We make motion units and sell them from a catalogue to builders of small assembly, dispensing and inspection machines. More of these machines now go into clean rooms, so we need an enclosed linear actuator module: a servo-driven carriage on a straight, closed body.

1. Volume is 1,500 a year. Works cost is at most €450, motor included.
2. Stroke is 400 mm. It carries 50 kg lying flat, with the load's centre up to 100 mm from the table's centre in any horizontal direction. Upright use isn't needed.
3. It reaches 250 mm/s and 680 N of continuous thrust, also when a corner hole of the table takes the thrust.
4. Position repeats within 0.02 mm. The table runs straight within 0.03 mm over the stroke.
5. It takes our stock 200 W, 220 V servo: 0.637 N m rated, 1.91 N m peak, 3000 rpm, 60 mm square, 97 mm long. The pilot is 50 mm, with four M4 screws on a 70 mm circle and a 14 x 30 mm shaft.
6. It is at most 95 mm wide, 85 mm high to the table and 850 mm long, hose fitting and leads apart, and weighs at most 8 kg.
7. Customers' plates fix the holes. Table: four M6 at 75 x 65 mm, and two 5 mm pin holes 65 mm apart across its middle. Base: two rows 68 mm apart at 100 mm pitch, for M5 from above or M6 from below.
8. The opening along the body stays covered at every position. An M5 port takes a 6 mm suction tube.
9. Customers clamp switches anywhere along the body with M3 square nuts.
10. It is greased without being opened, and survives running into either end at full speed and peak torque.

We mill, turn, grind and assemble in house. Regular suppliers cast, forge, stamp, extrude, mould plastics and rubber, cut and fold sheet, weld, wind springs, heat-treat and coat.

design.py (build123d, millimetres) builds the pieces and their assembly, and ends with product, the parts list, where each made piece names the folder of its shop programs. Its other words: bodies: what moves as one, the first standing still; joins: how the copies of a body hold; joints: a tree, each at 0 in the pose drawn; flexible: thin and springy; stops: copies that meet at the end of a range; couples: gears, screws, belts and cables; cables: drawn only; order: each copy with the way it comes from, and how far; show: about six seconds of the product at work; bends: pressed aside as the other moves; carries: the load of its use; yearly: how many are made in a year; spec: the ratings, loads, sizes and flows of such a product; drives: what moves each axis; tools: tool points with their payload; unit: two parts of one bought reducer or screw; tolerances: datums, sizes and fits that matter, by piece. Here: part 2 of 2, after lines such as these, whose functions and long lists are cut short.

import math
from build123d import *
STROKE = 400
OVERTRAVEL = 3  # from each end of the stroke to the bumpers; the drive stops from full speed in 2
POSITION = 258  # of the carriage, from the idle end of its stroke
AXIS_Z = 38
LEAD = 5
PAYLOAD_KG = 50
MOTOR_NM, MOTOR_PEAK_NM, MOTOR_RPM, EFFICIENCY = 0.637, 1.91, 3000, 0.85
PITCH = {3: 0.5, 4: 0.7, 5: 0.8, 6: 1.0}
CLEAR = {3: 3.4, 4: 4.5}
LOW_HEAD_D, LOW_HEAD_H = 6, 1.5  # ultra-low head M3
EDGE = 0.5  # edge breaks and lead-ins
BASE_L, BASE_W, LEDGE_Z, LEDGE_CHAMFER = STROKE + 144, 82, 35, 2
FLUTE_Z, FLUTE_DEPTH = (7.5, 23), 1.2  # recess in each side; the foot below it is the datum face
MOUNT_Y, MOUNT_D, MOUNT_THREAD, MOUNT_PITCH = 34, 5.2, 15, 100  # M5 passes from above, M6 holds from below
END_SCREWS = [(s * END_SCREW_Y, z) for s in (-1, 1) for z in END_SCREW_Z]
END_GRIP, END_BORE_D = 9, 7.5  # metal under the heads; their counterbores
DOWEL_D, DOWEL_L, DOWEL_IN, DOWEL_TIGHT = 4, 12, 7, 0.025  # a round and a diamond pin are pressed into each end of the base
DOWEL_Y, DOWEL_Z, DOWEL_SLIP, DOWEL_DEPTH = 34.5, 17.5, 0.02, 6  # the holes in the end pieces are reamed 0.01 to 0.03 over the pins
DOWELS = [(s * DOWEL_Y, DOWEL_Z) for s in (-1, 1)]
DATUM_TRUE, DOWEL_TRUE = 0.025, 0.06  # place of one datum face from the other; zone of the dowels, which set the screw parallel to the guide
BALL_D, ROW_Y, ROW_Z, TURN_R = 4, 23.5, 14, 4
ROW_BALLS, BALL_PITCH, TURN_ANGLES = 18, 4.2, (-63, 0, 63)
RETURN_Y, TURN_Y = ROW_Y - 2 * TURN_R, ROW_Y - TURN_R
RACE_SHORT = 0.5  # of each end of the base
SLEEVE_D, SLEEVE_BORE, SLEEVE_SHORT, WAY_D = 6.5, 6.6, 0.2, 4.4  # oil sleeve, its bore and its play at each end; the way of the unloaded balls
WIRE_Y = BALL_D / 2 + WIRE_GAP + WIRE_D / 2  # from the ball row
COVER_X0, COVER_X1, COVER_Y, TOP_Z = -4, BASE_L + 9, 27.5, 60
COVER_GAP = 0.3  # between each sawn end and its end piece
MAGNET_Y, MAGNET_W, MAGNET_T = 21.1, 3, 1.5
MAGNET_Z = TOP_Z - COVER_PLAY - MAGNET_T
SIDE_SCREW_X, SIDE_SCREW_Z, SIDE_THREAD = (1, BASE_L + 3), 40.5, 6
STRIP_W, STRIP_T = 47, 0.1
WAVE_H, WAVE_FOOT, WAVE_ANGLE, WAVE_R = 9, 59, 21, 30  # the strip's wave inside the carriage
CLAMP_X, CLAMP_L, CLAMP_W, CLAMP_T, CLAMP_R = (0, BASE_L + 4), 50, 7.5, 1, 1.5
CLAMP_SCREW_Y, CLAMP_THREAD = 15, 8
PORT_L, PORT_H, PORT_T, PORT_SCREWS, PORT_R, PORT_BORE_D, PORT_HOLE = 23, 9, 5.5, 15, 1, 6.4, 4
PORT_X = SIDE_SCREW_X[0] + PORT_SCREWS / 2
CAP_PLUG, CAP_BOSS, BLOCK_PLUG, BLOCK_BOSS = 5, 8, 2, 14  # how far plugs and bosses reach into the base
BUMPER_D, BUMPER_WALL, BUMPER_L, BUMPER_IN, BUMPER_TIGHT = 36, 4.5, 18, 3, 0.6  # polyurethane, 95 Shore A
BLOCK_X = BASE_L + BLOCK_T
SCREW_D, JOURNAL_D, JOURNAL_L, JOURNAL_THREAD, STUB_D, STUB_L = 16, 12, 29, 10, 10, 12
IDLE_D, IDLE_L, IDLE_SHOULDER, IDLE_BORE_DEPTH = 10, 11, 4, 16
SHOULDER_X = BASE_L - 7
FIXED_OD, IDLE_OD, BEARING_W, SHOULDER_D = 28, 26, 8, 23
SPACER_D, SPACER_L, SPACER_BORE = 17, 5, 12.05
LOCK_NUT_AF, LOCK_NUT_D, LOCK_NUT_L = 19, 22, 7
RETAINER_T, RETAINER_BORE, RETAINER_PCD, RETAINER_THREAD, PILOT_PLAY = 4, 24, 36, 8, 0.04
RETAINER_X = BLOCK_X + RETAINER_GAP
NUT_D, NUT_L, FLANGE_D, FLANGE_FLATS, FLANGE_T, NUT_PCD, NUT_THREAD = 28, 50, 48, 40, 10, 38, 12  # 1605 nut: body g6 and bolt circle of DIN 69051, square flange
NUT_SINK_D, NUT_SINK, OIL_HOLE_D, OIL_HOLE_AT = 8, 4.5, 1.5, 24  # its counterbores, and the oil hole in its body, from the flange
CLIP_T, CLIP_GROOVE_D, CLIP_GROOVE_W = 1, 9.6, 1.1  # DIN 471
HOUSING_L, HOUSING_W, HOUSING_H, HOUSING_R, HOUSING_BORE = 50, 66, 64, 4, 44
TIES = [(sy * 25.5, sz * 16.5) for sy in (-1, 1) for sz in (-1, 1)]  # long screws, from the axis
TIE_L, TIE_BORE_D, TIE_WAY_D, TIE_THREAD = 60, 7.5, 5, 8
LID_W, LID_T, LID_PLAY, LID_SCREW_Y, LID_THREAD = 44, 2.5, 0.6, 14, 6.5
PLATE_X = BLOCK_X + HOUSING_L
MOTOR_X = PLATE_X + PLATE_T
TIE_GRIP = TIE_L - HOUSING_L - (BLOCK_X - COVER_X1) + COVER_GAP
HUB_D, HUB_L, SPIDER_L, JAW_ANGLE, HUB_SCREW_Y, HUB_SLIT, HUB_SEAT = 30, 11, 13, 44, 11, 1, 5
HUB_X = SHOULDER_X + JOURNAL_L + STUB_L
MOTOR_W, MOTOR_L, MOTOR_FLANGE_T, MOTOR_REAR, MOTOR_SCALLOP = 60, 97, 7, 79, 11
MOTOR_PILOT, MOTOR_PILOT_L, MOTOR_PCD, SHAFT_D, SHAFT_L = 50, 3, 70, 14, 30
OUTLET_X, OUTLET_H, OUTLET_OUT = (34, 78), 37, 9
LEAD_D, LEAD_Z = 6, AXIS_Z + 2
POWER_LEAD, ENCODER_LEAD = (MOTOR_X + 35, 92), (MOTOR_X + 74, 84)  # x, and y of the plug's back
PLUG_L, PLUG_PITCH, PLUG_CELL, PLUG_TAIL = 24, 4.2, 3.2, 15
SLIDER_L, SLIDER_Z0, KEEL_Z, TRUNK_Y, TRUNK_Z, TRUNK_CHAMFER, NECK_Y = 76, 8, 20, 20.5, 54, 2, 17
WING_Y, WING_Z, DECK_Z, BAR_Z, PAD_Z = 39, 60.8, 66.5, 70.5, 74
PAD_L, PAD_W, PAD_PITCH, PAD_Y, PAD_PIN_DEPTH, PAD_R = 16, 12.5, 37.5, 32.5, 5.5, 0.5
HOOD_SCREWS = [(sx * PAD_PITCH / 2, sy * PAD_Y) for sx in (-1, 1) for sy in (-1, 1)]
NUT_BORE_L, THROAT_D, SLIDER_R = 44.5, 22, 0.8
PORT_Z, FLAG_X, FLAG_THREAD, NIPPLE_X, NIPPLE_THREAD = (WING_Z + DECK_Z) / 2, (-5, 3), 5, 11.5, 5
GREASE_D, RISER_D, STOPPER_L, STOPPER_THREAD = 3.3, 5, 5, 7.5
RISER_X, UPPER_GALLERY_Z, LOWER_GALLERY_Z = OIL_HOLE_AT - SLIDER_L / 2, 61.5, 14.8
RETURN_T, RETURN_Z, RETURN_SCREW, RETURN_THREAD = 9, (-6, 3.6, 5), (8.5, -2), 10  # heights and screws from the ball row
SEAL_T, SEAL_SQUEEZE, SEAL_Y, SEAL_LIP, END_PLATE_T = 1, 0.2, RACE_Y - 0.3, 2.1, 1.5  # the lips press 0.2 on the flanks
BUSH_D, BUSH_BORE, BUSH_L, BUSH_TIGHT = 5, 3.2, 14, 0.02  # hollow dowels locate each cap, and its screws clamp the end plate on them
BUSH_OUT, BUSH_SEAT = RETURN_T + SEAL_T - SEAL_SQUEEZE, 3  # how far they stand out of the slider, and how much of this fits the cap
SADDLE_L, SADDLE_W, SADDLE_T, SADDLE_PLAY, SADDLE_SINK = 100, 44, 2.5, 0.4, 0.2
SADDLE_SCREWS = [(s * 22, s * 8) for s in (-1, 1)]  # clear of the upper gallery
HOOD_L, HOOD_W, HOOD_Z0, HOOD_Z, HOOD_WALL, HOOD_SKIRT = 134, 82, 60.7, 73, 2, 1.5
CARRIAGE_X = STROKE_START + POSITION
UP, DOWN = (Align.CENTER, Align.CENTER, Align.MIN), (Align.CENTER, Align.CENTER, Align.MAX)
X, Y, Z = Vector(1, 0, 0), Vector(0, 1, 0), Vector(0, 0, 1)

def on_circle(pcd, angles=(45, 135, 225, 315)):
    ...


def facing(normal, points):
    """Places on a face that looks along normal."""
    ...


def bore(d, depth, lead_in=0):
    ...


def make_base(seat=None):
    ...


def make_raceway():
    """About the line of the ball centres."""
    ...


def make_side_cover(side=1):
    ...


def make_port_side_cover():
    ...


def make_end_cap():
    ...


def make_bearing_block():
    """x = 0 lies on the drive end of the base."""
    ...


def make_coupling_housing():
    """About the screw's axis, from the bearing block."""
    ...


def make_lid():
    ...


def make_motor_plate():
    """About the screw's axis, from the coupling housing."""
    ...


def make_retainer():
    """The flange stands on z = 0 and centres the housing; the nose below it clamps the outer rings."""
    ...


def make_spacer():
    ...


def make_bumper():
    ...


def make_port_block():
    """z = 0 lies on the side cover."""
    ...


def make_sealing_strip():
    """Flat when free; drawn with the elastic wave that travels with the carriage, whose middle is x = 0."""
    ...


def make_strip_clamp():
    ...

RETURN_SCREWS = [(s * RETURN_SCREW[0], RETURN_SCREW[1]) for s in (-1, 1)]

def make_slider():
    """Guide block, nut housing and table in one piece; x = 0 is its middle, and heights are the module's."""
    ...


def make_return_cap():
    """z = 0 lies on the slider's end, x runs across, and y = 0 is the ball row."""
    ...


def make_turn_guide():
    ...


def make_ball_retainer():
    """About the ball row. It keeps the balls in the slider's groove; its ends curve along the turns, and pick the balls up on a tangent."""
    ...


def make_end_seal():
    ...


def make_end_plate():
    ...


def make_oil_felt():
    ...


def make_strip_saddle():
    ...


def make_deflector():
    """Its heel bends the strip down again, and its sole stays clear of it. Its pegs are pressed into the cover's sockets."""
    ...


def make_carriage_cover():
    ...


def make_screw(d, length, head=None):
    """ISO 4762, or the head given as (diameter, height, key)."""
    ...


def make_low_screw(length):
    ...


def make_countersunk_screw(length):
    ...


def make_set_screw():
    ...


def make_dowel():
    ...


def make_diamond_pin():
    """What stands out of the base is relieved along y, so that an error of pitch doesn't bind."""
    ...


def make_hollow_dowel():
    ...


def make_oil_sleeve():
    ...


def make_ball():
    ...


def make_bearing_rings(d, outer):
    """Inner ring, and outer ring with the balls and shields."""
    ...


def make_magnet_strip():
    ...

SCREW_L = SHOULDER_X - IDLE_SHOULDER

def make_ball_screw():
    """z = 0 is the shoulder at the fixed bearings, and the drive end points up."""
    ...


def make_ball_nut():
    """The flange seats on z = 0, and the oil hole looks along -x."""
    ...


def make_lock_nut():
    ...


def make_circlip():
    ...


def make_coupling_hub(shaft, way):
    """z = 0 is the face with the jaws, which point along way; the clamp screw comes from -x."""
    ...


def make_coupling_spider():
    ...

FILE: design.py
def make_servo_motor():
    """The case with stator and encoder; x = 0 is the face of the flange."""
    corners = [(sy * MOTOR_W / 2, sz * MOTOR_W / 2) for sy in (-1, 1) for sz in (-1, 1)]
    with BuildPart() as motor:
        with BuildSketch(Plane.YZ):
            RectangleRounded(MOTOR_W, MOTOR_W, 5)
        extrude(amount=MOTOR_FLANGE_T)
        with BuildSketch(Plane.YZ.offset(MOTOR_FLANGE_T)) as stack:
            Rectangle(MOTOR_W, MOTOR_W)
            with Locations(*corners):
                RectangleRounded(2 * MOTOR_SCALLOP, 2 * MOTOR_SCALLOP, 6.5, mode=Mode.SUBTRACT)
            fillet([v for v in stack.vertices() if max(abs(v.X), abs(v.Y)) > MOTOR_W / 2 - 0.1], 1.5)
        extrude(amount=MOTOR_L - MOTOR_FLANGE_T)
        chamfer(motor.faces().sort_by(Axis.X)[-1].edges(), 0.8)
        with BuildSketch(Plane.YZ.offset(MOTOR_REAR)):  # pockets at the heads of the tie screws
            with Locations(*[(sy * y, sz * z) for sy in (-1, 1) for sz in (-1, 1) for y, z in ((20, 29), (29, 20))]):
                Circle(3.5)
        extrude(amount=-3.5, mode=Mode.SUBTRACT)
        with BuildSketch(Plane.YZ.offset(MOTOR_REAR)):  # seam of the encoder cover
            Rectangle(MOTOR_W + 2, MOTOR_W + 2)
            Rectangle(MOTOR_W - 0.8, MOTOR_W - 0.8, mode=Mode.SUBTRACT)
        extrude(amount=0.4, mode=Mode.SUBTRACT)
        with BuildSketch(Plane.XZ.offset(-MOTOR_W / 2)):  # the leads leave through this outlet
            with Locations((sum(OUTLET_X) / 2, 0)):
                RectangleRounded(OUTLET_X[1] - OUTLET_X[0], OUTLET_H, 3)
        extrude(amount=-OUTLET_OUT, taper=5)
        with facing(-X, [(0, 0, 0)]):
            Cylinder(MOTOR_PILOT / 2 - 0.01, MOTOR_PILOT_L, align=UP)
        with facing(-X, [(-MOTOR_PILOT_L, 0, 0)]):
            bore(SHAFT_D + 0.1, MOTOR_REAR)
        with facing(-X, [(0, y, z) for y, z in on_circle(MOTOR_PCD)]):
            bore(CLEAR[4], MOTOR_FLANGE_T)
    return motor.part


def make_motor_shaft():
    with BuildPart() as shaft:
        with Locations((0, 0, -SHAFT_L)):
            Cylinder(SHAFT_D / 2, SHAFT_L + MOTOR_REAR - MOTOR_PILOT_L - 0.1, align=UP)
        chamfer(shaft.edges().filter_by(GeomType.CIRCLE), EDGE)
    return shaft.part


def make_plug(ways):
    """A keyed, latching plug of ways x ways contacts along +y, with the sleeved end of its lead behind y = 0."""
    side = ways * PLUG_PITCH + 1.4
    along = Plane.XZ.rotated((180, 0, 0))
    with BuildPart() as plug:
        with BuildSketch(along):
            RectangleRounded(side, side, 0.5)
        extrude(amount=0.6 * PLUG_L)
        with BuildSketch(along):
            with GridLocations(PLUG_PITCH, PLUG_PITCH, ways, ways):
                Rectangle(PLUG_PITCH - 0.5, PLUG_PITCH - 0.5)
        extrude(amount=PLUG_L)
        with BuildSketch(along.offset(PLUG_L)):
            with GridLocations(PLUG_PITCH, PLUG_PITCH, ways, ways):
                Circle(1)
        extrude(amount=-6, mode=Mode.SUBTRACT)
        with BuildSketch(along):  # the wires enter these cells
            with GridLocations(PLUG_PITCH, PLUG_PITCH, ways, ways):
                Rectangle(PLUG_CELL, PLUG_CELL)
        extrude(amount=PLUG_CELL, mode=Mode.SUBTRACT)
        with Locations((side / 2 + 1, 0.3 * PLUG_L, 0)):  # latch
            Box(2, 0.6 * PLUG_L, 4)
        with facing(-Y, [(0, PLUG_CELL, 0)]):
            Cylinder(2, PLUG_TAIL / 2 + PLUG_CELL, align=UP)
        with facing(-Y, [(0, -PLUG_TAIL / 3, 0)]):
            Cone(2, LEAD_D / 2 + 1, PLUG_TAIL / 3, align=UP)
        with facing(-Y, [(0, -2 * PLUG_TAIL / 3, 0)]):
            Cone(LEAD_D / 2 + 1, LEAD_D / 2 + 0.2, PLUG_TAIL / 3, align=UP)
    return plug.part


ELBOW_HEX, ELBOW_HEX_H, ELBOW_AXIS, ELBOW_LEG, ELBOW_BODY, ELBOW_REACH, ELBOW_WAY, ELBOW_SEAT, TUBE_D = 8, 6.5, 18, 9.6, 12, 14, 2.5, 9.5, 6


def make_elbow_stud():
    with BuildPart() as stud:
        with BuildSketch():
            RegularPolygon(ELBOW_HEX / 2, 6, major_radius=False)
        extrude(amount=ELBOW_HEX_H)
        Cylinder(2.5, 4, align=DOWN)
        Cylinder(2.25, ELBOW_HEX_H + 4, align=UP)  # the body swivels on this
        Hole(ELBOW_WAY / 2)
    return stud.part


def make_elbow_body():
    with BuildPart() as body:
        with Locations((0, 0, ELBOW_HEX_H)):
            Cylinder(ELBOW_LEG / 2, 5.5, align=UP)
            Cylinder(ELBOW_LEG / 2 - 0.5, ELBOW_AXIS - ELBOW_HEX_H, align=UP)
        with facing(X, [(0, 0, ELBOW_AXIS)]):
            Sphere(ELBOW_LEG / 2 - 0.3)
            Cylinder(ELBOW_LEG / 2 - 0.6, 4, align=UP)
        with facing(X, [(4, 0, ELBOW_AXIS)]):
            Cone(ELBOW_LEG / 2 - 0.6, ELBOW_BODY / 2, 2.5, align=UP)
        with facing(X, [(ELBOW_REACH, 0, ELBOW_AXIS)]):
            Cylinder(ELBOW_BODY / 2, ELBOW_REACH - 6.5, align=DOWN)
            bore(ELBOW_SEAT, 6)
            bore(TUBE_D + 0.2, ELBOW_REACH - 3)
            bore(ELBOW_WAY + 0.5, ELBOW_REACH + 2)
        with facing(-Z, [(0, 0, ELBOW_HEX_H)]):
            bore(4.5, 4)
            bore(ELBOW_WAY, ELBOW_AXIS - ELBOW_HEX_H)
    return body.part


def make_elbow_ring():
    """The collar's guide, along z from the end of the elbow's body."""
    with BuildPart() as ring:
        Cylinder(ELBOW_BODY / 2 - EDGE, 2, align=UP)
        Cylinder(ELBOW_SEAT / 2 + 0.02, 3, align=DOWN)
        Hole(TUBE_D / 2 + 1.02)
    return ring.part


def make_elbow_collar():
    with BuildPart() as collar:
        with Locations((0, 0, -4)):
            Cylinder(TUBE_D / 2 + 1, 7, align=UP)
            Cylinder(TUBE_D / 2 + 1.5, 1, align=UP)
        with Locations((0, 0, 3)):
            Cylinder(ELBOW_BODY / 2, 1.3, align=UP)
        Hole(TUBE_D / 2 + 0.1)
    return collar.part


def make_grease_nipple():
    """Flush type, for a pointed nozzle."""
    with BuildPart() as nipple:
        Cylinder(2.75, 1, align=UP)
        Cylinder(2, 4, align=DOWN)
        with Locations((0, 0, 1)):
            bore(1.2, 5, 0.8)
    return nipple.part


# ---------------------------------------------------------------- places
def ball_places():
    """Centres of all balls from the slider's middle: the loaded rows, the return rows, and the turns at each end."""
    row = [(k - (ROW_BALLS - 1) / 2) * BALL_PITCH for k in range(ROW_BALLS)]
    straight = [(x, s * y) for y in (ROW_Y, RETURN_Y) for s in (-1, 1) for x in row]
    turns = [(e * (SLIDER_L / 2 + x), s * TURN_Y + y) for e in (-1, 1) for s in (-1, 1) for x, y in on_circle(2 * TURN_R, TURN_ANGLES)]
    return straight + turns


def pointing(way, x, y, z):
    """The place of a piece whose z points along way."""
    return Plane((x, y, z), z_dir=way).location


def on_axis(x, y=0, z=0):
    """The place of a round piece: its z along the screw, and its -x up."""
    return Location((x, y, AXIS_Z + z), (0, 90, 0))


def on_end(end, out, y=0, z=0):
    """The place of a piece on an end of the slider, at the height of the balls: its z points away, and its y up."""
    return Plane((CARRIAGE_X + end * (SLIDER_L / 2 + out), y, ROW_Z + z), x_dir=end * Y, z_dir=end * X).location


if __name__ == "__main__":
    ENDS = SIDES = (-1, 1)
    raceway, magnet, dowel, bumper, clamp = make_raceway(), make_magnet_strip(), make_dowel(), make_bumper(), make_strip_clamp()
    fixed_inner, fixed_outer = make_bearing_rings(JOURNAL_D, FIXED_OD)
    idle_inner, idle_outer = make_bearing_rings(IDLE_D, IDLE_OD)
    ball, sleeve, guide, wire = make_ball(), make_oil_sleeve(), make_turn_guide(), make_ball_retainer()
    diamond, bush, stopper = make_diamond_pin(), make_hollow_dowel(), make_set_screw()
    return_cap, seal, end_plate = make_return_cap(), make_end_seal(), make_end_plate()
    deflector, nipple = make_deflector(), make_grease_nipple()
    m3x10, m3x12, m3x20 = make_screw(3, 10), make_screw(3, 12), make_screw(3, 20)
    m4x16, m4x20, m4x60 = make_screw(4, 16), make_screw(4, 20), make_screw(4, TIE_L)
    low, sunk = make_low_screw(8), make_countersunk_screw(8)
    carriage = Pos(CARRIAGE_X, 0, 0)
    nut_x, clamp_z, port_y = CARRIAGE_X - SLIDER_L / 2, TOP_Z + STRIP_T, -COVER_Y - PORT_T
    elbow = Location((PORT_X, port_y, SIDE_SCREW_Z), (90, 0, 0))
    elbow_end = pointing(X, PORT_X + ELBOW_REACH, port_y - ELBOW_AXIS, SIDE_SCREW_Z)
    lid_z = AXIS_Z + HOUSING_H / 2
    assembly = Compound(children=[
        make_base(),  # Base-1
        *[Location((RACE_SHORT, s * ROW_Y, ROW_Z), (90 - 90 * s, 0, 0)) * raceway for s in SIDES],  # Raceway
        *[Location((x - e * DOWEL_IN, -DOWEL_Y, DOWEL_Z), (0, 90 * e, 0)) * dowel for e, x in zip(ENDS, (0, BASE_L))],  # Dowel
        *[Location((x - e * DOWEL_IN, DOWEL_Y, DOWEL_Z), (0, 90 * e, 0)) * diamond for e, x in zip(ENDS, (0, BASE_L))],  # Diamond pin
        make_end_cap(),  # End cap-1
        Pos(BASE_L, 0, 0) * make_bearing_block(),  # Bearing block-1
        *[pointing(e * X, x + e * END_GRIP, y, z) * m4x20 for e, x in zip(ENDS, (0, BASE_L)) for y, z in END_SCREWS],  # End screw
        *[pointing(-e * X, x + e * BUMPER_IN, 0, AXIS_Z) * bumper for e, x in zip(ENDS, (CAP_BOSS, BASE_L - BLOCK_BOSS))],  # Bumper
        make_side_cover(),  # Side cover-1
        make_port_side_cover(),  # Port side cover-1
        *[Pos(COVER_X0 + COVER_GAP, s * MAGNET_Y, MAGNET_Z) * magnet for s in SIDES],  # Magnet strip
        *[pointing(s * Y, SIDE_SCREW_X[k], s * COVER_Y, SIDE_SCREW_Z) * low for k, s in ((0, 1), (1, 1), (1, -1))],  # Side screw
        Location((PORT_X, -COVER_Y, SIDE_SCREW_Z), (90, 0, 0)) * make_port_block(),  # Port block-1
        pointing(-Y, SIDE_SCREW_X[0], port_y + LOW_HEAD_H, SIDE_SCREW_Z) * make_low_screw(12),  # Port screw-1
        pointing(-Y, PORT_X + PORT_SCREWS / 2, port_y + LOW_HEAD_H, SIDE_SCREW_Z) * low,  # Side screw-4
        elbow * make_elbow_stud(),  # Elbow stud-1
        elbow * make_elbow_body(),  # Elbow body-1
        elbow_end * make_elbow_ring(),  # Elbow ring-1
        elbow_end * make_elbow_collar(),  # Elbow collar-1
        carriage * make_sealing_strip(),  # Sealing strip-1
        *[Pos(x, 0, clamp_z) * clamp for x in CLAMP_X],  # Strip clamp
        *[Pos(x, s * CLAMP_SCREW_Y, clamp_z + CLAMP_T) * low for x in CLAMP_X for s in SIDES],  # Clamp screw
        on_axis(SHOULDER_X) * make_ball_screw(),  # Ball screw-1
        *[on_axis(SHOULDER_X + k * BEARING_W) * fixed_inner for k in range(2)],  # Fixed bearing inner ring
        *[on_axis(SHOULDER_X + k * BEARING_W) * fixed_outer for k in range(2)],  # Fixed bearing outer ring
        on_axis(SHOULDER_X + 2 * BEARING_W) * make_spacer(),  # Spacer-1
        on_axis(SHOULDER_X + 2 * BEARING_W + SPACER_L) * make_lock_nut(),  # Lock nut-1
        on_axis(RETAINER_X) * make_retainer(),  # Retainer-1
        *[on_axis(RETAINER_X + RETAINER_T, y, z) * m3x10 for y, z in on_circle(RETAINER_PCD)],  # Retainer screw
        on_axis(IDLE_SHOULDER - BEARING_W) * idle_inner,  # Idle bearing inner ring-1
        on_axis(IDLE_SHOULDER - BEARING_W) * idle_outer,  # Idle bearing outer ring-1
        on_axis(IDLE_SHOULDER - BEARING_W - CLIP_T) * make_circlip(),  # Circlip-1
        on_axis(HUB_X) * make_coupling_hub(STUB_D, 1),  # Screw hub-1
        on_axis(HUB_X) * make_coupling_spider(),  # Spider-1
        on_axis(HUB_X + SPIDER_L) * make_coupling_hub(SHAFT_D, -1),  # Motor hub-1
        *[Pos(x, HUB_SCREW_Y, AXIS_Z + HUB_SEAT) * m3x12 for x in (HUB_X - HUB_L / 2, HUB_X + SPIDER_L + HUB_L / 2)],  # Hub screw
        Pos(BLOCK_X, 0, AXIS_Z) * make_coupling_housing(),  # Coupling housing-1
        Pos(PLATE_X, 0, AXIS_Z) * make_motor_plate(),  # Motor plate-1
        *[on_axis(PLATE_X + TIE_GRIP, y, z) * m4x60 for y, z in TIES],  # Tie screw
        Pos(BLOCK_X + HOUSING_L / 2, 0, lid_z - LID_T) * make_lid(),  # Lid-1
        *[Pos(BLOCK_X + HOUSING_L / 2, s * LID_SCREW_Y, lid_z) * sunk for s in SIDES],  # Lid screw
        Pos(MOTOR_X, 0, AXIS_Z) * make_servo_motor(),  # Servo motor-1
        on_axis(MOTOR_X) * make_motor_shaft(),  # Motor shaft-1
        *[on_axis(MOTOR_X + MOTOR_FLANGE_T, y, z) * m4x16 for y, z in on_circle(MOTOR_PCD)],  # Motor screw
        Pos(*POWER_LEAD, LEAD_Z) * make_plug(2),  # Power plug-1
        Pos(*ENCODER_LEAD, LEAD_Z) * make_plug(3),  # Encoder plug-1
        carriage * make_slider(),  # Slider-1
        *[on_end(-1, SLEEVE_SHORT - SLIDER_L, s * RETURN_Y) * sleeve for s in SIDES],  # Oil sleeve
        *[Pos(CARRIAGE_X + x, y, ROW_Z) * ball for x, y in ball_places()],  # Ball
        *[Location((CARRIAGE_X, s * ROW_Y, ROW_Z), (90 - 90 * s, 0, 0)) * wire for s in SIDES],  # Ball retainer
        *[on_end(e, BUSH_OUT - BUSH_L, y, z) * bush for e in ENDS for y, z in RETURN_SCREWS],  # Hollow dowel
        *[on_end(e, 0, s * TURN_Y) * guide for e in ENDS for s in SIDES],  # Turn guide
        *[on_end(e, 0) * return_cap for e in ENDS],  # Return cap
        *[on_end(e, RETURN_T) * seal for e in ENDS],  # End seal
        *[on_end(e, BUSH_OUT) * end_plate for e in ENDS],  # End plate
        *[on_end(e, BUSH_OUT + END_PLATE_T, y, z) * m3x20 for e in ENDS for y, z in RETURN_SCREWS],  # Return cap screw
        on_axis(nut_x) * make_ball_nut(),  # Ball nut-1
        *[pointing(-X, nut_x - FLANGE_T + NUT_SINK, y, AXIS_Z + z) * m4x16 for y, z in on_circle(NUT_PCD)],  # Nut screw
        on_axis(nut_x + NUT_L - FLANGE_T) * make_oil_felt(),  # Oil felt-1
        *[pointing(s * Y, CARRIAGE_X + NIPPLE_X, s * WING_Y, PORT_Z) * nipple for s in SIDES],  # Grease nipple
        pointing(-Z, CARRIAGE_X + RISER_X, 0, SLIDER_Z0 + EDGE) * stopper,  # Riser screw-1
        pointing(X, nut_x + SLIDER_L - EDGE, 0, UPPER_GALLERY_Z) * stopper,  # Riser screw-2
        carriage * make_strip_saddle(),  # Strip saddle-1
        *[Pos(CARRIAGE_X + x, y, TOP_Z + WAVE_H - SADDLE_SINK) * sunk for x, y in SADDLE_SCREWS],  # Saddle screw
        *[carriage * Rot(0, 0, 90 - 90 * e) * deflector for e in ENDS],  # Deflector
        carriage * make_carriage_cover(),  # Carriage cover-1
        *[Pos(CARRIAGE_X + x, y, HOOD_Z) * sunk for x, y in HOOD_SCREWS],  # Cover screw
    ])


# ---------------------------------------------------------------- the product
def copies(name, first, last=None):
    """copies("Ball", 4) are the first four; copies("Ball", 3, 4) the third and fourth."""
    return [f"{name}-{k}" for k in (range(first, last + 1) if last else range(1, first + 1))]


def made(name, material, finish, **more):
    return {name: {"folder": name.lower().replace(" ", "_"), "material": material, "finish": finish, **more}}


def thread(male, d, start, end, pitch=None):
    return {"male": male, "d": d, "pitch": pitch or PITCH[d], "from": start, "to": end}


def low_screw(length):
    return {"bought": f"ultra-low head socket screw M3x{length}, stainless", "material": "stainless steel", "finish": "grey steel", "grams": 0.7,
            "threads": [thread(True, 3, [0, 0, 0], [0, 0, -length])]}


def put(what, way, travel, **more):
    return {"put": [what] if isinstance(what, str) else what, "from": list(way), "travel": travel, **more}


MOTOR = "AC servo motor 200 W 220 V 1.2 A, 60 mm flange, 0.637 N m, 3000 rpm, 2500-line encoder, with leads and plugs"
BALL_SCREW = f"ball screw and nut 16 x 5, C7, thread {SCREW_L} long, ends machined, 13.5 kN; nut with square flange 40 and oil hole in its body"
COUPLING = "clamping jaw coupling 30 x 35, bores 10 and 14, backlash-free, 7.5 N m"
FIXED_BEARING = "angular contact ball bearing 7001, 12 x 28 x 8, matched back to back"
ELBOW = "push-in elbow M5, 6 mm tube, swivelling, for vacuum"
BALLS = len(ball_places())
THRUST = 2 * math.pi * EFFICIENCY * 1000 / LEAD  # N for each N m at the motor
TRAVEL = [-POSITION, STROKE - POSITION]
HUB_THREAD = lambda way: [thread(False, 3, [HUB_SLIT / 2, HUB_SCREW_Y, -way * HUB_L / 2], [9, HUB_SCREW_Y, -way * HUB_L / 2])]
row_of = lambda k: copies("Ball", k * ROW_BALLS + 1, (k + 1) * ROW_BALLS)


def cap_steps(k):
    """Closes one end of the slider."""
    way = (2 * k - 1) * X
    return [put(f"@return cap {k + 1}", way, 20), put(f"End seal-{k + 1}", way, 15), put(f"End plate-{k + 1}", way, 15),
            put(copies("Return cap screw", 2 * k + 1, 2 * k + 2), way, 30)]


def turn_steps(k):
    """Fills the two turns at one end: at the first end through the open return bores, at the second from the rows, past the retainers."""
    end, steps = 2 * k - 1, []
    for j, side in enumerate((-1, 1)):
        mouth = 90 * end * side
        for angle in sorted(TURN_ANGLES, key=lambda a: -abs(mouth - a)):
            number = 4 * ROW_BALLS + 3 * (2 * k + j) + TURN_ANGLES.index(angle) + 1
            turn = {"at": [CARRIAGE_X + end * SLIDER_L / 2, side * TURN_Y, ROW_Z], "axis": [0, 0, end], "angle": mouth - angle}
            way = {"path": [[-SLIDER_L / 2, 0, 0], [0, 25 * side, 0]], **sprung(j)} if k else {"path": [[SLIDER_L + 15, 0, 0]]}
            steps.append({"put": [f"Ball-{number}"], "turn": turn, **way})
    return steps


def sprung(j):
    """A ball retainer is pressed aside while a ball goes in."""
    return {"aside": {f"Ball retainer-{j + 1}": [0, 0, WIRE_Y]}}


product = {
    "name": "Enclosed ball screw linear module, 82 mm wide",
    "yearly": 1500,
    "pieces": {
        **made("Base", "aluminium 6063-T6", "anodised aluminium", set=True),
        **made("Raceway", "bearing steel 100Cr6", "ground steel"),
        **made("Side cover", "aluminium 6063-T6", "anodised aluminium"),
        **made("Port side cover", "aluminium 6063-T6", "anodised aluminium"),
        **made("End cap", "aluminium 6061-T6", "white paint"),
        **made("Bearing block", "aluminium 6061-T6", "anodised aluminium"),
        **made("Coupling housing", "aluminium 6063-T6", "anodised aluminium"),
        **made("Motor plate", "aluminium 6061-T6", "anodised aluminium"),
        **made("Lid", "aluminium 5052-H32", "white paint"),
        **made("Retainer", "steel C45", "blackened steel"),
        **made("Spacer", "steel C45", "blackened steel"),
        **made("Bumper", "TPU", "black rubber"),
        **made("Port block", "aluminium 6061-T6", "anodised aluminium"),
        **made("Sealing strip", "stainless spring steel 301", "#77797a steel", flexible=True),  # hard-rolled, and so magnetic
        **made("Strip clamp", "stainless steel 304", "stainless steel"),
        **made("Slider", "case-hardening steel 16MnCr5", "bright steel"),
        **made("Return cap", "acetal (POM)", "blue plastic"),
        **made("Turn guide", "acetal (POM)", "blue plastic"),
        **made("Ball retainer", "stainless spring steel 301", "stainless steel", flexible=True),
        **made("End seal", "rubber NBR", "black rubber"),
        **made("End plate", "stainless steel 304", "stainless steel"),
        **made("Oil felt", "felt", "white felt"),
        **made("Strip saddle", "acetal (POM)", "black plastic"),
        **made("Deflector", "acetal (POM)", "black plastic"),
        **made("Carriage cover", "ABS", "white plastic"),
        "Servo motor": {"bought": MOTOR, "material": "aluminium", "finish": "#303030 paint", "grams": 960},
        "Motor shaft": {"bought": MOTOR, "material": "steel", "finish": "bright steel", "grams": 180},
        "Power plug": {"bought": "4-pin motor power plug, 300 V 9 A", "material": "PA6", "finish": "#303030 plastic", "grams": 8},
        "Encoder plug": {"bought": "9-pin encoder plug", "material": "PA6", "finish": "#303030 plastic", "grams": 12},
        "Ball screw": {"bought": BALL_SCREW, "material": "bearing steel", "finish": "bright steel", "grams": round(1.45 * SCREW_L + 40),
                       "threads": [thread(True, SCREW_D, [0, 0, -SCREW_L], [0, 0, 0], LEAD),
                                   thread(True, JOURNAL_D, [0, 0, JOURNAL_L - JOURNAL_THREAD], [0, 0, JOURNAL_L], 1)]},
        "Ball nut": {"bought": BALL_SCREW, "material": "bearing steel", "finish": "grey steel", "grams": 220,
                     "threads": [thread(False, SCREW_D, [0, 0, -FLANGE_T], [0, 0, NUT_L - FLANGE_T], LEAD)]},
        "Fixed bearing inner ring": {"bought": FIXED_BEARING, "material": "bearing steel", "finish": "bright steel", "grams": 7},
        "Fixed bearing outer ring": {"bought": FIXED_BEARING, "material": "bearing steel", "finish": "bright steel", "grams": 15},
        "Idle bearing inner ring": {"bought": "BEARING 6000"},
        "Idle bearing outer ring": {"bought": "BEARING 6000"},
        "Lock nut": {"bought": "self-locking bearing lock nut M12x1, 19 across flats", "material": "steel", "finish": "blackened steel", "grams": 13,
                     "threads": [thread(False, JOURNAL_D, [0, 0, 0], [0, 0, LOCK_NUT_L], 1)]},
        "Circlip": {"bought": "shaft circlip DIN 471 10 x 1, groove 9.6 x 1.1", "material": "spring steel", "finish": "blackened spring steel", "grams": 0.43,
                    "flexible": True},
        "Screw hub": {"bought": COUPLING, "material": "aluminium", "finish": "aluminium", "grams": 22, "threads": HUB_THREAD(1)},
        "Motor hub": {"bought": COUPLING, "material": "aluminium", "finish": "aluminium", "grams": 20, "threads": HUB_THREAD(-1)},
        "Spider": {"bought": COUPLING, "material": "TPU", "finish": "red plastic", "grams": 5},
        "Ball": {"bought": f"BALL {BALL_D}"},
        "Oil sleeve": {"bought": "oil-soaked porous polyethylene tube 6.5 x 4.4, ends countersunk", "material": "HDPE", "finish": "white plastic", "grams": 1.2},
        "Magnet strip": {"bought": "rubber magnet strip 3 x 1.5", "material": "rubber", "finish": "black rubber", "grams": 9},
        "Grease nipple": {"bought": "flush grease nipple M4", "material": "brass", "finish": "nickel", "grams": 0.5,
                          "threads": [thread(True, 4, [0, 0, 0], [0, 0, -4])]},
        "Elbow stud": {"bought": ELBOW, "material": "brass", "finish": "nickel", "grams": 3.5, "threads": [thread(True, 5, [0, 0, 0], [0, 0, -4])]},
        "Elbow body": {"bought": ELBOW, "material": "pbt", "finish": "white plastic", "grams": 2.5},
        "Elbow ring": {"bought": ELBOW, "material": "stainless steel", "finish": "grey steel", "grams": 0.6},
        "Elbow collar": {"bought": ELBOW, "material": "pom", "finish": "white plastic", "grams": 0.3},
        "Dowel": {"bought": "hardened dowel pin 4 m6 x 12, steel, ISO 8734", "material": "hardened steel, 60 HRC", "finish": "ground steel", "grams": 1.18},
        "Diamond pin": {"bought": "hardened dowel pin 4 m6 x 12, ground steel, with a diamond head", "material": "hardened steel, 60 HRC", "finish": "ground steel", "grams": 1},
        "Hollow dowel": {"bought": "hollow dowel 5 m6 x 14, bore 3.2, ground steel", "material": "steel", "finish": "ground steel", "grams": 1.2},
        # The screws of the nut, the return caps, the saddle, the retainer and the end pieces are set in medium thread locker.
        "End screw": {"bought": "ISO4762 M4x20"},
        "Tie screw": {"bought": f"ISO4762 M4x{TIE_L}"},
        "Motor screw": {"bought": "ISO4762 M4x16"},
        "Nut screw": {"bought": "ISO4762 M4x16"},
        "Retainer screw": {"bought": "ISO4762 M3x10"},
        "Hub screw": {"bought": "ISO4762 M3x12"},
        "Return cap screw": {"bought": "ISO4762 M3x20"},
        "Riser screw": {"bought": f"ISO4026 M6x{STOPPER_L}"},
        "Lid screw": {"bought": "ISO10642 M3x8", "finish": "grey steel"},
        "Saddle screw": {"bought": "ISO10642 M3x8"},
        "Cover screw": {"bought": "ISO10642 M3x8", "finish": "grey steel"},  # with a nylon patch; fitted dry, to 0.2 N m, so that the ABS doesn't crack
        "Side screw": low_screw(8),
        "Clamp screw": low_screw(8),
        "Port screw": low_screw(12),
    },
    "bodies": {
        "frame": ["Base-1"],
        "carriage": ["Slider-1", *copies("Oil sleeve", 2), *copies("Ball", BALLS), *copies("Turn guide", 4), *copies("Return cap", 2),
                     *copies("End seal", 2), *copies("End plate", 2), *copies("Return cap screw", 4), "Ball nut-1", *copies("Nut screw", 4),
                     *copies("Ball retainer", 2), *copies("Hollow dowel", 4), "Oil felt-1", *copies("Grease nipple", 2), *copies("Riser screw", 2), "Strip saddle-1",
                     *copies("Saddle screw", 2), *copies("Deflector", 2), "Carriage cover-1", *copies("Cover screw", 4)],
        "screw": ["Ball screw-1", *copies("Fixed bearing inner ring", 2), "Idle bearing inner ring-1", "Circlip-1", "Spacer-1", "Lock nut-1",
                  "Screw hub-1", "Spider-1", "Motor hub-1", *copies("Hub screw", 2), "Motor shaft-1"],
    },
    "joins": [
        *[[raceway, "Base-1", "stake"] for raceway in copies("Raceway", 2)],  # the base's lips are swaged over the bevels
        *[[dowel, "Base-1", "press"] for dowel in (*copies("Dowel", 2), *copies("Diamond pin", 2))],
        *[[dowel, "Slider-1", "press"] for dowel in copies("Hollow dowel", 4)],
        *[[guide, f"Return cap-{k // 2 + 1}", "press"] for k, guide in enumerate(copies("Turn guide", 4))],
        *[[deflector, "Carriage cover-1", "press"] for deflector in copies("Deflector", 2)],
        ["Bumper-1", "End cap-1", "press"], ["Bumper-2", "Bearing block-1", "press"],
        ["Magnet strip-1", "Port side cover-1", "glue"], ["Magnet strip-2", "Side cover-1", "glue"],
        *[[screw, "Slider-1", "glue"] for screw in copies("Riser screw", 2)],  # anaerobic sealant locks and seals their threads
        ["Elbow ring-1", "Elbow body-1", "press"],  # as the fitting is sold
        ["Screw hub-1", "Ball screw-1", "clamp"], ["Motor hub-1", "Motor shaft-1", "clamp"],
    ],
    "joints": [
        {"name": "travel", "type": "slide", "on": "frame", "moves": "carriage", "at": [CARRIAGE_X, 0, ROW_Z], "axis": [1, 0, 0],
         "range": [TRAVEL[0] - OVERTRAVEL, TRAVEL[1] + OVERTRAVEL]},
        {"name": "screw", "type": "hinge", "on": "frame", "moves": "screw", "at": [SHOULDER_X + BEARING_W, 0, AXIS_Z], "axis": [1, 0, 0]},
    ],
    "stops": [{"joint": "travel", "at": TRAVEL[0] - OVERTRAVEL, "between": ["Ball nut-1", "Bumper-1"]},
              {"joint": "travel", "at": TRAVEL[1] + OVERTRAVEL, "between": ["Slider-1", "Bumper-2"]}],

    "couples": [{"follows": "screw", "drive": "travel", "ratio": -360 / LEAD, "between": ["Ball screw-1", "Ball nut-1"], "unit": True}],
    "drives": [{"joint": "travel", "by": ["Servo motor-1", "Motor shaft-1"], "rated": round(MOTOR_NM * THRUST), "peak": round(MOTOR_PEAK_NM * THRUST),
                "speed": MOTOR_RPM * LEAD / 60, "brake": False}],
    "tools": [{"on": "Slider-1", "at": [CARRIAGE_X, 0, PAD_Z], "payload_kg": PAYLOAD_KG}],
    "bends": [
        *[["Sealing strip-1", other] for other in ("Strip saddle-1", *copies("Deflector", 2))],
        *[["Sealing strip-1", other] for other in ("Slider-1", "Riser screw-2", *copies("Saddle screw", 2), "Carriage cover-1")],
        *[[seal, raceway] for seal in copies("End seal", 2) for raceway in copies("Raceway", 2)],
        ["Oil felt-1", "Ball screw-1"],
    ],
    # Supply: the servo drive in the user's cabinet, on 220 V AC, is left out; both leads end at their plugs.
    #   Motor rail: from the drive, three phases of 220 V, 1.2 A rated and 3.6 A peak; power lead 4 x 0.75 mm2 (U, V, W, earth), 9 A plug.
    #   Encoder rail: from the drive, 5 V 0.2 A; screened encoder lead (5 V, 0 V, A, B and Z as pairs, screen), 9-pin plug.
    #   The cabinet holds the fuse, the motor's overload protection and the stop button, which cuts the drive's torque.
    #   The motor's case is earthed by its lead, and the frame through the bare threads of its screws.
    #   There is no brake, fan or board. Limit switches, in the T-slots, and guards round the carriage's way are the user's.
    "cables": [{"d": LEAD_D, "finish": "#303030 rubber",
                "through": [["frame", [x, MOTOR_W / 2 + OUTLET_OUT, LEAD_Z], [0, 1, 0]], ["frame", [x, y - PLUG_TAIL, LEAD_Z], [0, 1, 0]]]}
               for x, y in (POWER_LEAD, ENCODER_LEAD)],
    "order": [
        {"put": ["Base-1"]},
        put("Dowel-1", -X, 15), put("Diamond pin-1", -X, 15),
        put("Dowel-2", X, 15), put("Diamond pin-2", X, 15),
        put(copies("Raceway", 2), -X, BASE_L + 5),  # swaged; then both grooves are ground in one set-up, with the base on its underside and its dowels
        *[{"group": f"return cap {k + 1}", "steps": [{"put": [f"Return cap-{k + 1}"]}, put(copies("Turn guide", 2 * k + 1, 2 * k + 2), -e * X, 10)]}
          for k, e in enumerate((-1, 1))],
        {"group": "slider", "steps": [
            {"put": ["Slider-1"]},
            put("Riser screw-1", -Z, 10),
            put("Riser screw-2", X, 10),
            put(copies("Hollow dowel", 2), -X, 10),
            put(copies("Hollow dowel", 3, 4), X, 10),
            put(copies("Oil sleeve", 2), X, SLIDER_L + 5),
            *cap_steps(0),  # the slider then stands on this end
            put(copies("Ball retainer", 2), X, SLIDER_L + 25),
            *turn_steps(0),
            *[put(list(pair), X, SLIDER_L + 15) for pair in zip(row_of(2), row_of(3))],
            *cap_steps(1),
            *turn_steps(1),
            *[put(row_of(j)[first::2], side * Y, 25, **sprung(j)) for j, side in enumerate((-1, 1)) for first in (0, 1)],
            put("Oil felt-1", -X, NUT_BORE_L + 10),
            put(["Ball screw-1", "Ball nut-1"], -X, BASE_L + 60),
            put(copies("Nut screw", 4), -X, 30),  # tightened on the bench, with the screw wound through to its idle end
            put("Grease nipple-1", -Y, 10),
            put("Grease nipple-2", Y, 10),
            put("Strip saddle-1", Z, 20),
            put(copies("Saddle screw", 2), Z, 20)]},
        put("@slider", X, BASE_L + 20),
        {"group": "block", "steps": [{"put": ["Bearing block-1"]}, put("Bumper-2", -X, 15)]},
        put("@block", X, 75),
        put(copies("End screw", 5, 8), X, 40),
        *[put([f"Fixed bearing inner ring-{k}", f"Fixed bearing outer ring-{k}"], X, 50) for k in (1, 2)],
        put("Spacer-1", X, 35),
        put("Lock nut-1", X, 30),
        put("Retainer-1", X, 35),
        put(copies("Retainer screw", 4), X, 30),
        put(["Idle bearing inner ring-1", "Idle bearing outer ring-1"], -X, 25),
        put("Circlip-1", -X, 15),
        {"group": "cap", "steps": [{"put": ["End cap-1"]}, put("Bumper-1", X, 15)]},
        put("@cap", -X, 40),
        put(copies("End screw", 4), -X, 30),
        {"group": "far side", "steps": [{"put": ["Side cover-1"]}, put("Magnet strip-2", Z, 10)]},
        put("@far side", Y, 30),
        put(copies("Side screw", 2), Y, 25),
        {"group": "near side", "steps": [{"put": ["Port side cover-1"]}, put("Magnet strip-1", Z, 10)]},
        put("@near side", -Y, 30),
        put("Side screw-3", -Y, 25),
        put("Port block-1", -Y, 20),
        put(["Port screw-1", "Side screw-4"], -Y, 25),
        put(["Elbow stud-1", "Elbow body-1", "Elbow ring-1", "Elbow collar-1"], -Y, 20),
        put("Sealing strip-1", Z, 25),
        {"group": "cover", "steps": [{"put": ["Carriage cover-1"]}, put(copies("Deflector", 2), -Z, 15)]},
        put("@cover", Z, 25),
        put(copies("Cover screw", 4), Z, 15),
        put(copies("Strip clamp", 2), Z, 20),
        put(copies("Clamp screw", 4), Z, 25),
        put(["Screw hub-1", "Spider-1", "Motor hub-1"], X, 20),
        put("Hub screw-1", Z, 45),
        put("Coupling housing-1", X, 55),
        put("Motor plate-1", X, 15),
        put(copies("Tie screw", 4), X, 75),
        put(["Servo motor-1", "Motor shaft-1"], X, 40),
        put(["Power plug-1", "Encoder plug-1"], Y, 20),  # they come on the motor's leads
        put(copies("Motor screw", 4), X, MOTOR_L + 15),
        put("Hub screw-2", Z, 45),
        put("Lid-1", Z, 10),
        put(copies("Lid screw", 2), Z, 15),
    ],
    "show": [{"move": {"travel": TRAVEL[1]}, "seconds": 1.2}, {"move": {"travel": TRAVEL[0]}, "seconds": 2.4},
             {"move": {"travel": TRAVEL[0] + STROKE / 4}, "seconds": 1}, {"move": {"travel": 0}, "seconds": 1.4}],
    "carries": [{"on": ["Slider-1"], "newtons": round(PAYLOAD_KG * 9.81)}],
    "tolerances": {"Base": {"general": "ISO 2768-mK", "datums": [[BASE_L / 2, MOUNT_Y, 0], [BASE_L / 2, -BASE_W / 2, FLUTE_Z[0] / 2]],
                            "features": [{"at": [BASE_L / 2, BASE_W / 2, FLUTE_Z[0] / 2], "place": DATUM_TRUE},
                                         *({"at": [x, y, z], "position": DOWEL_TRUE} for x in (DOWEL_IN / 2, BASE_L - DOWEL_IN / 2) for y, z in DOWELS)]}},
    "spec": {
        "size": [None, None, PAD_Z],
        "grams": 7000,
        "volts": 220, "watts": 200,
        "mates": [["Motor plate-1", f"PCD {MOTOR_PCD}"], ["Port block-1", "M5"]],
        "loads": [{"on": "Slider-1", "newtons": round(MOTOR_NM * THRUST), "way": [1, 0, 0], "at": [CARRIAGE_X + PAD_PITCH, PAD_Y, PAD_Z]}],
        "work": [{"drive": "travel", "by": "motor", "out": "travel", "travel": STROKE, "newtons": round(MOTOR_NM * THRUST), "rated": round(MOTOR_NM * THRUST)}],
    },
}
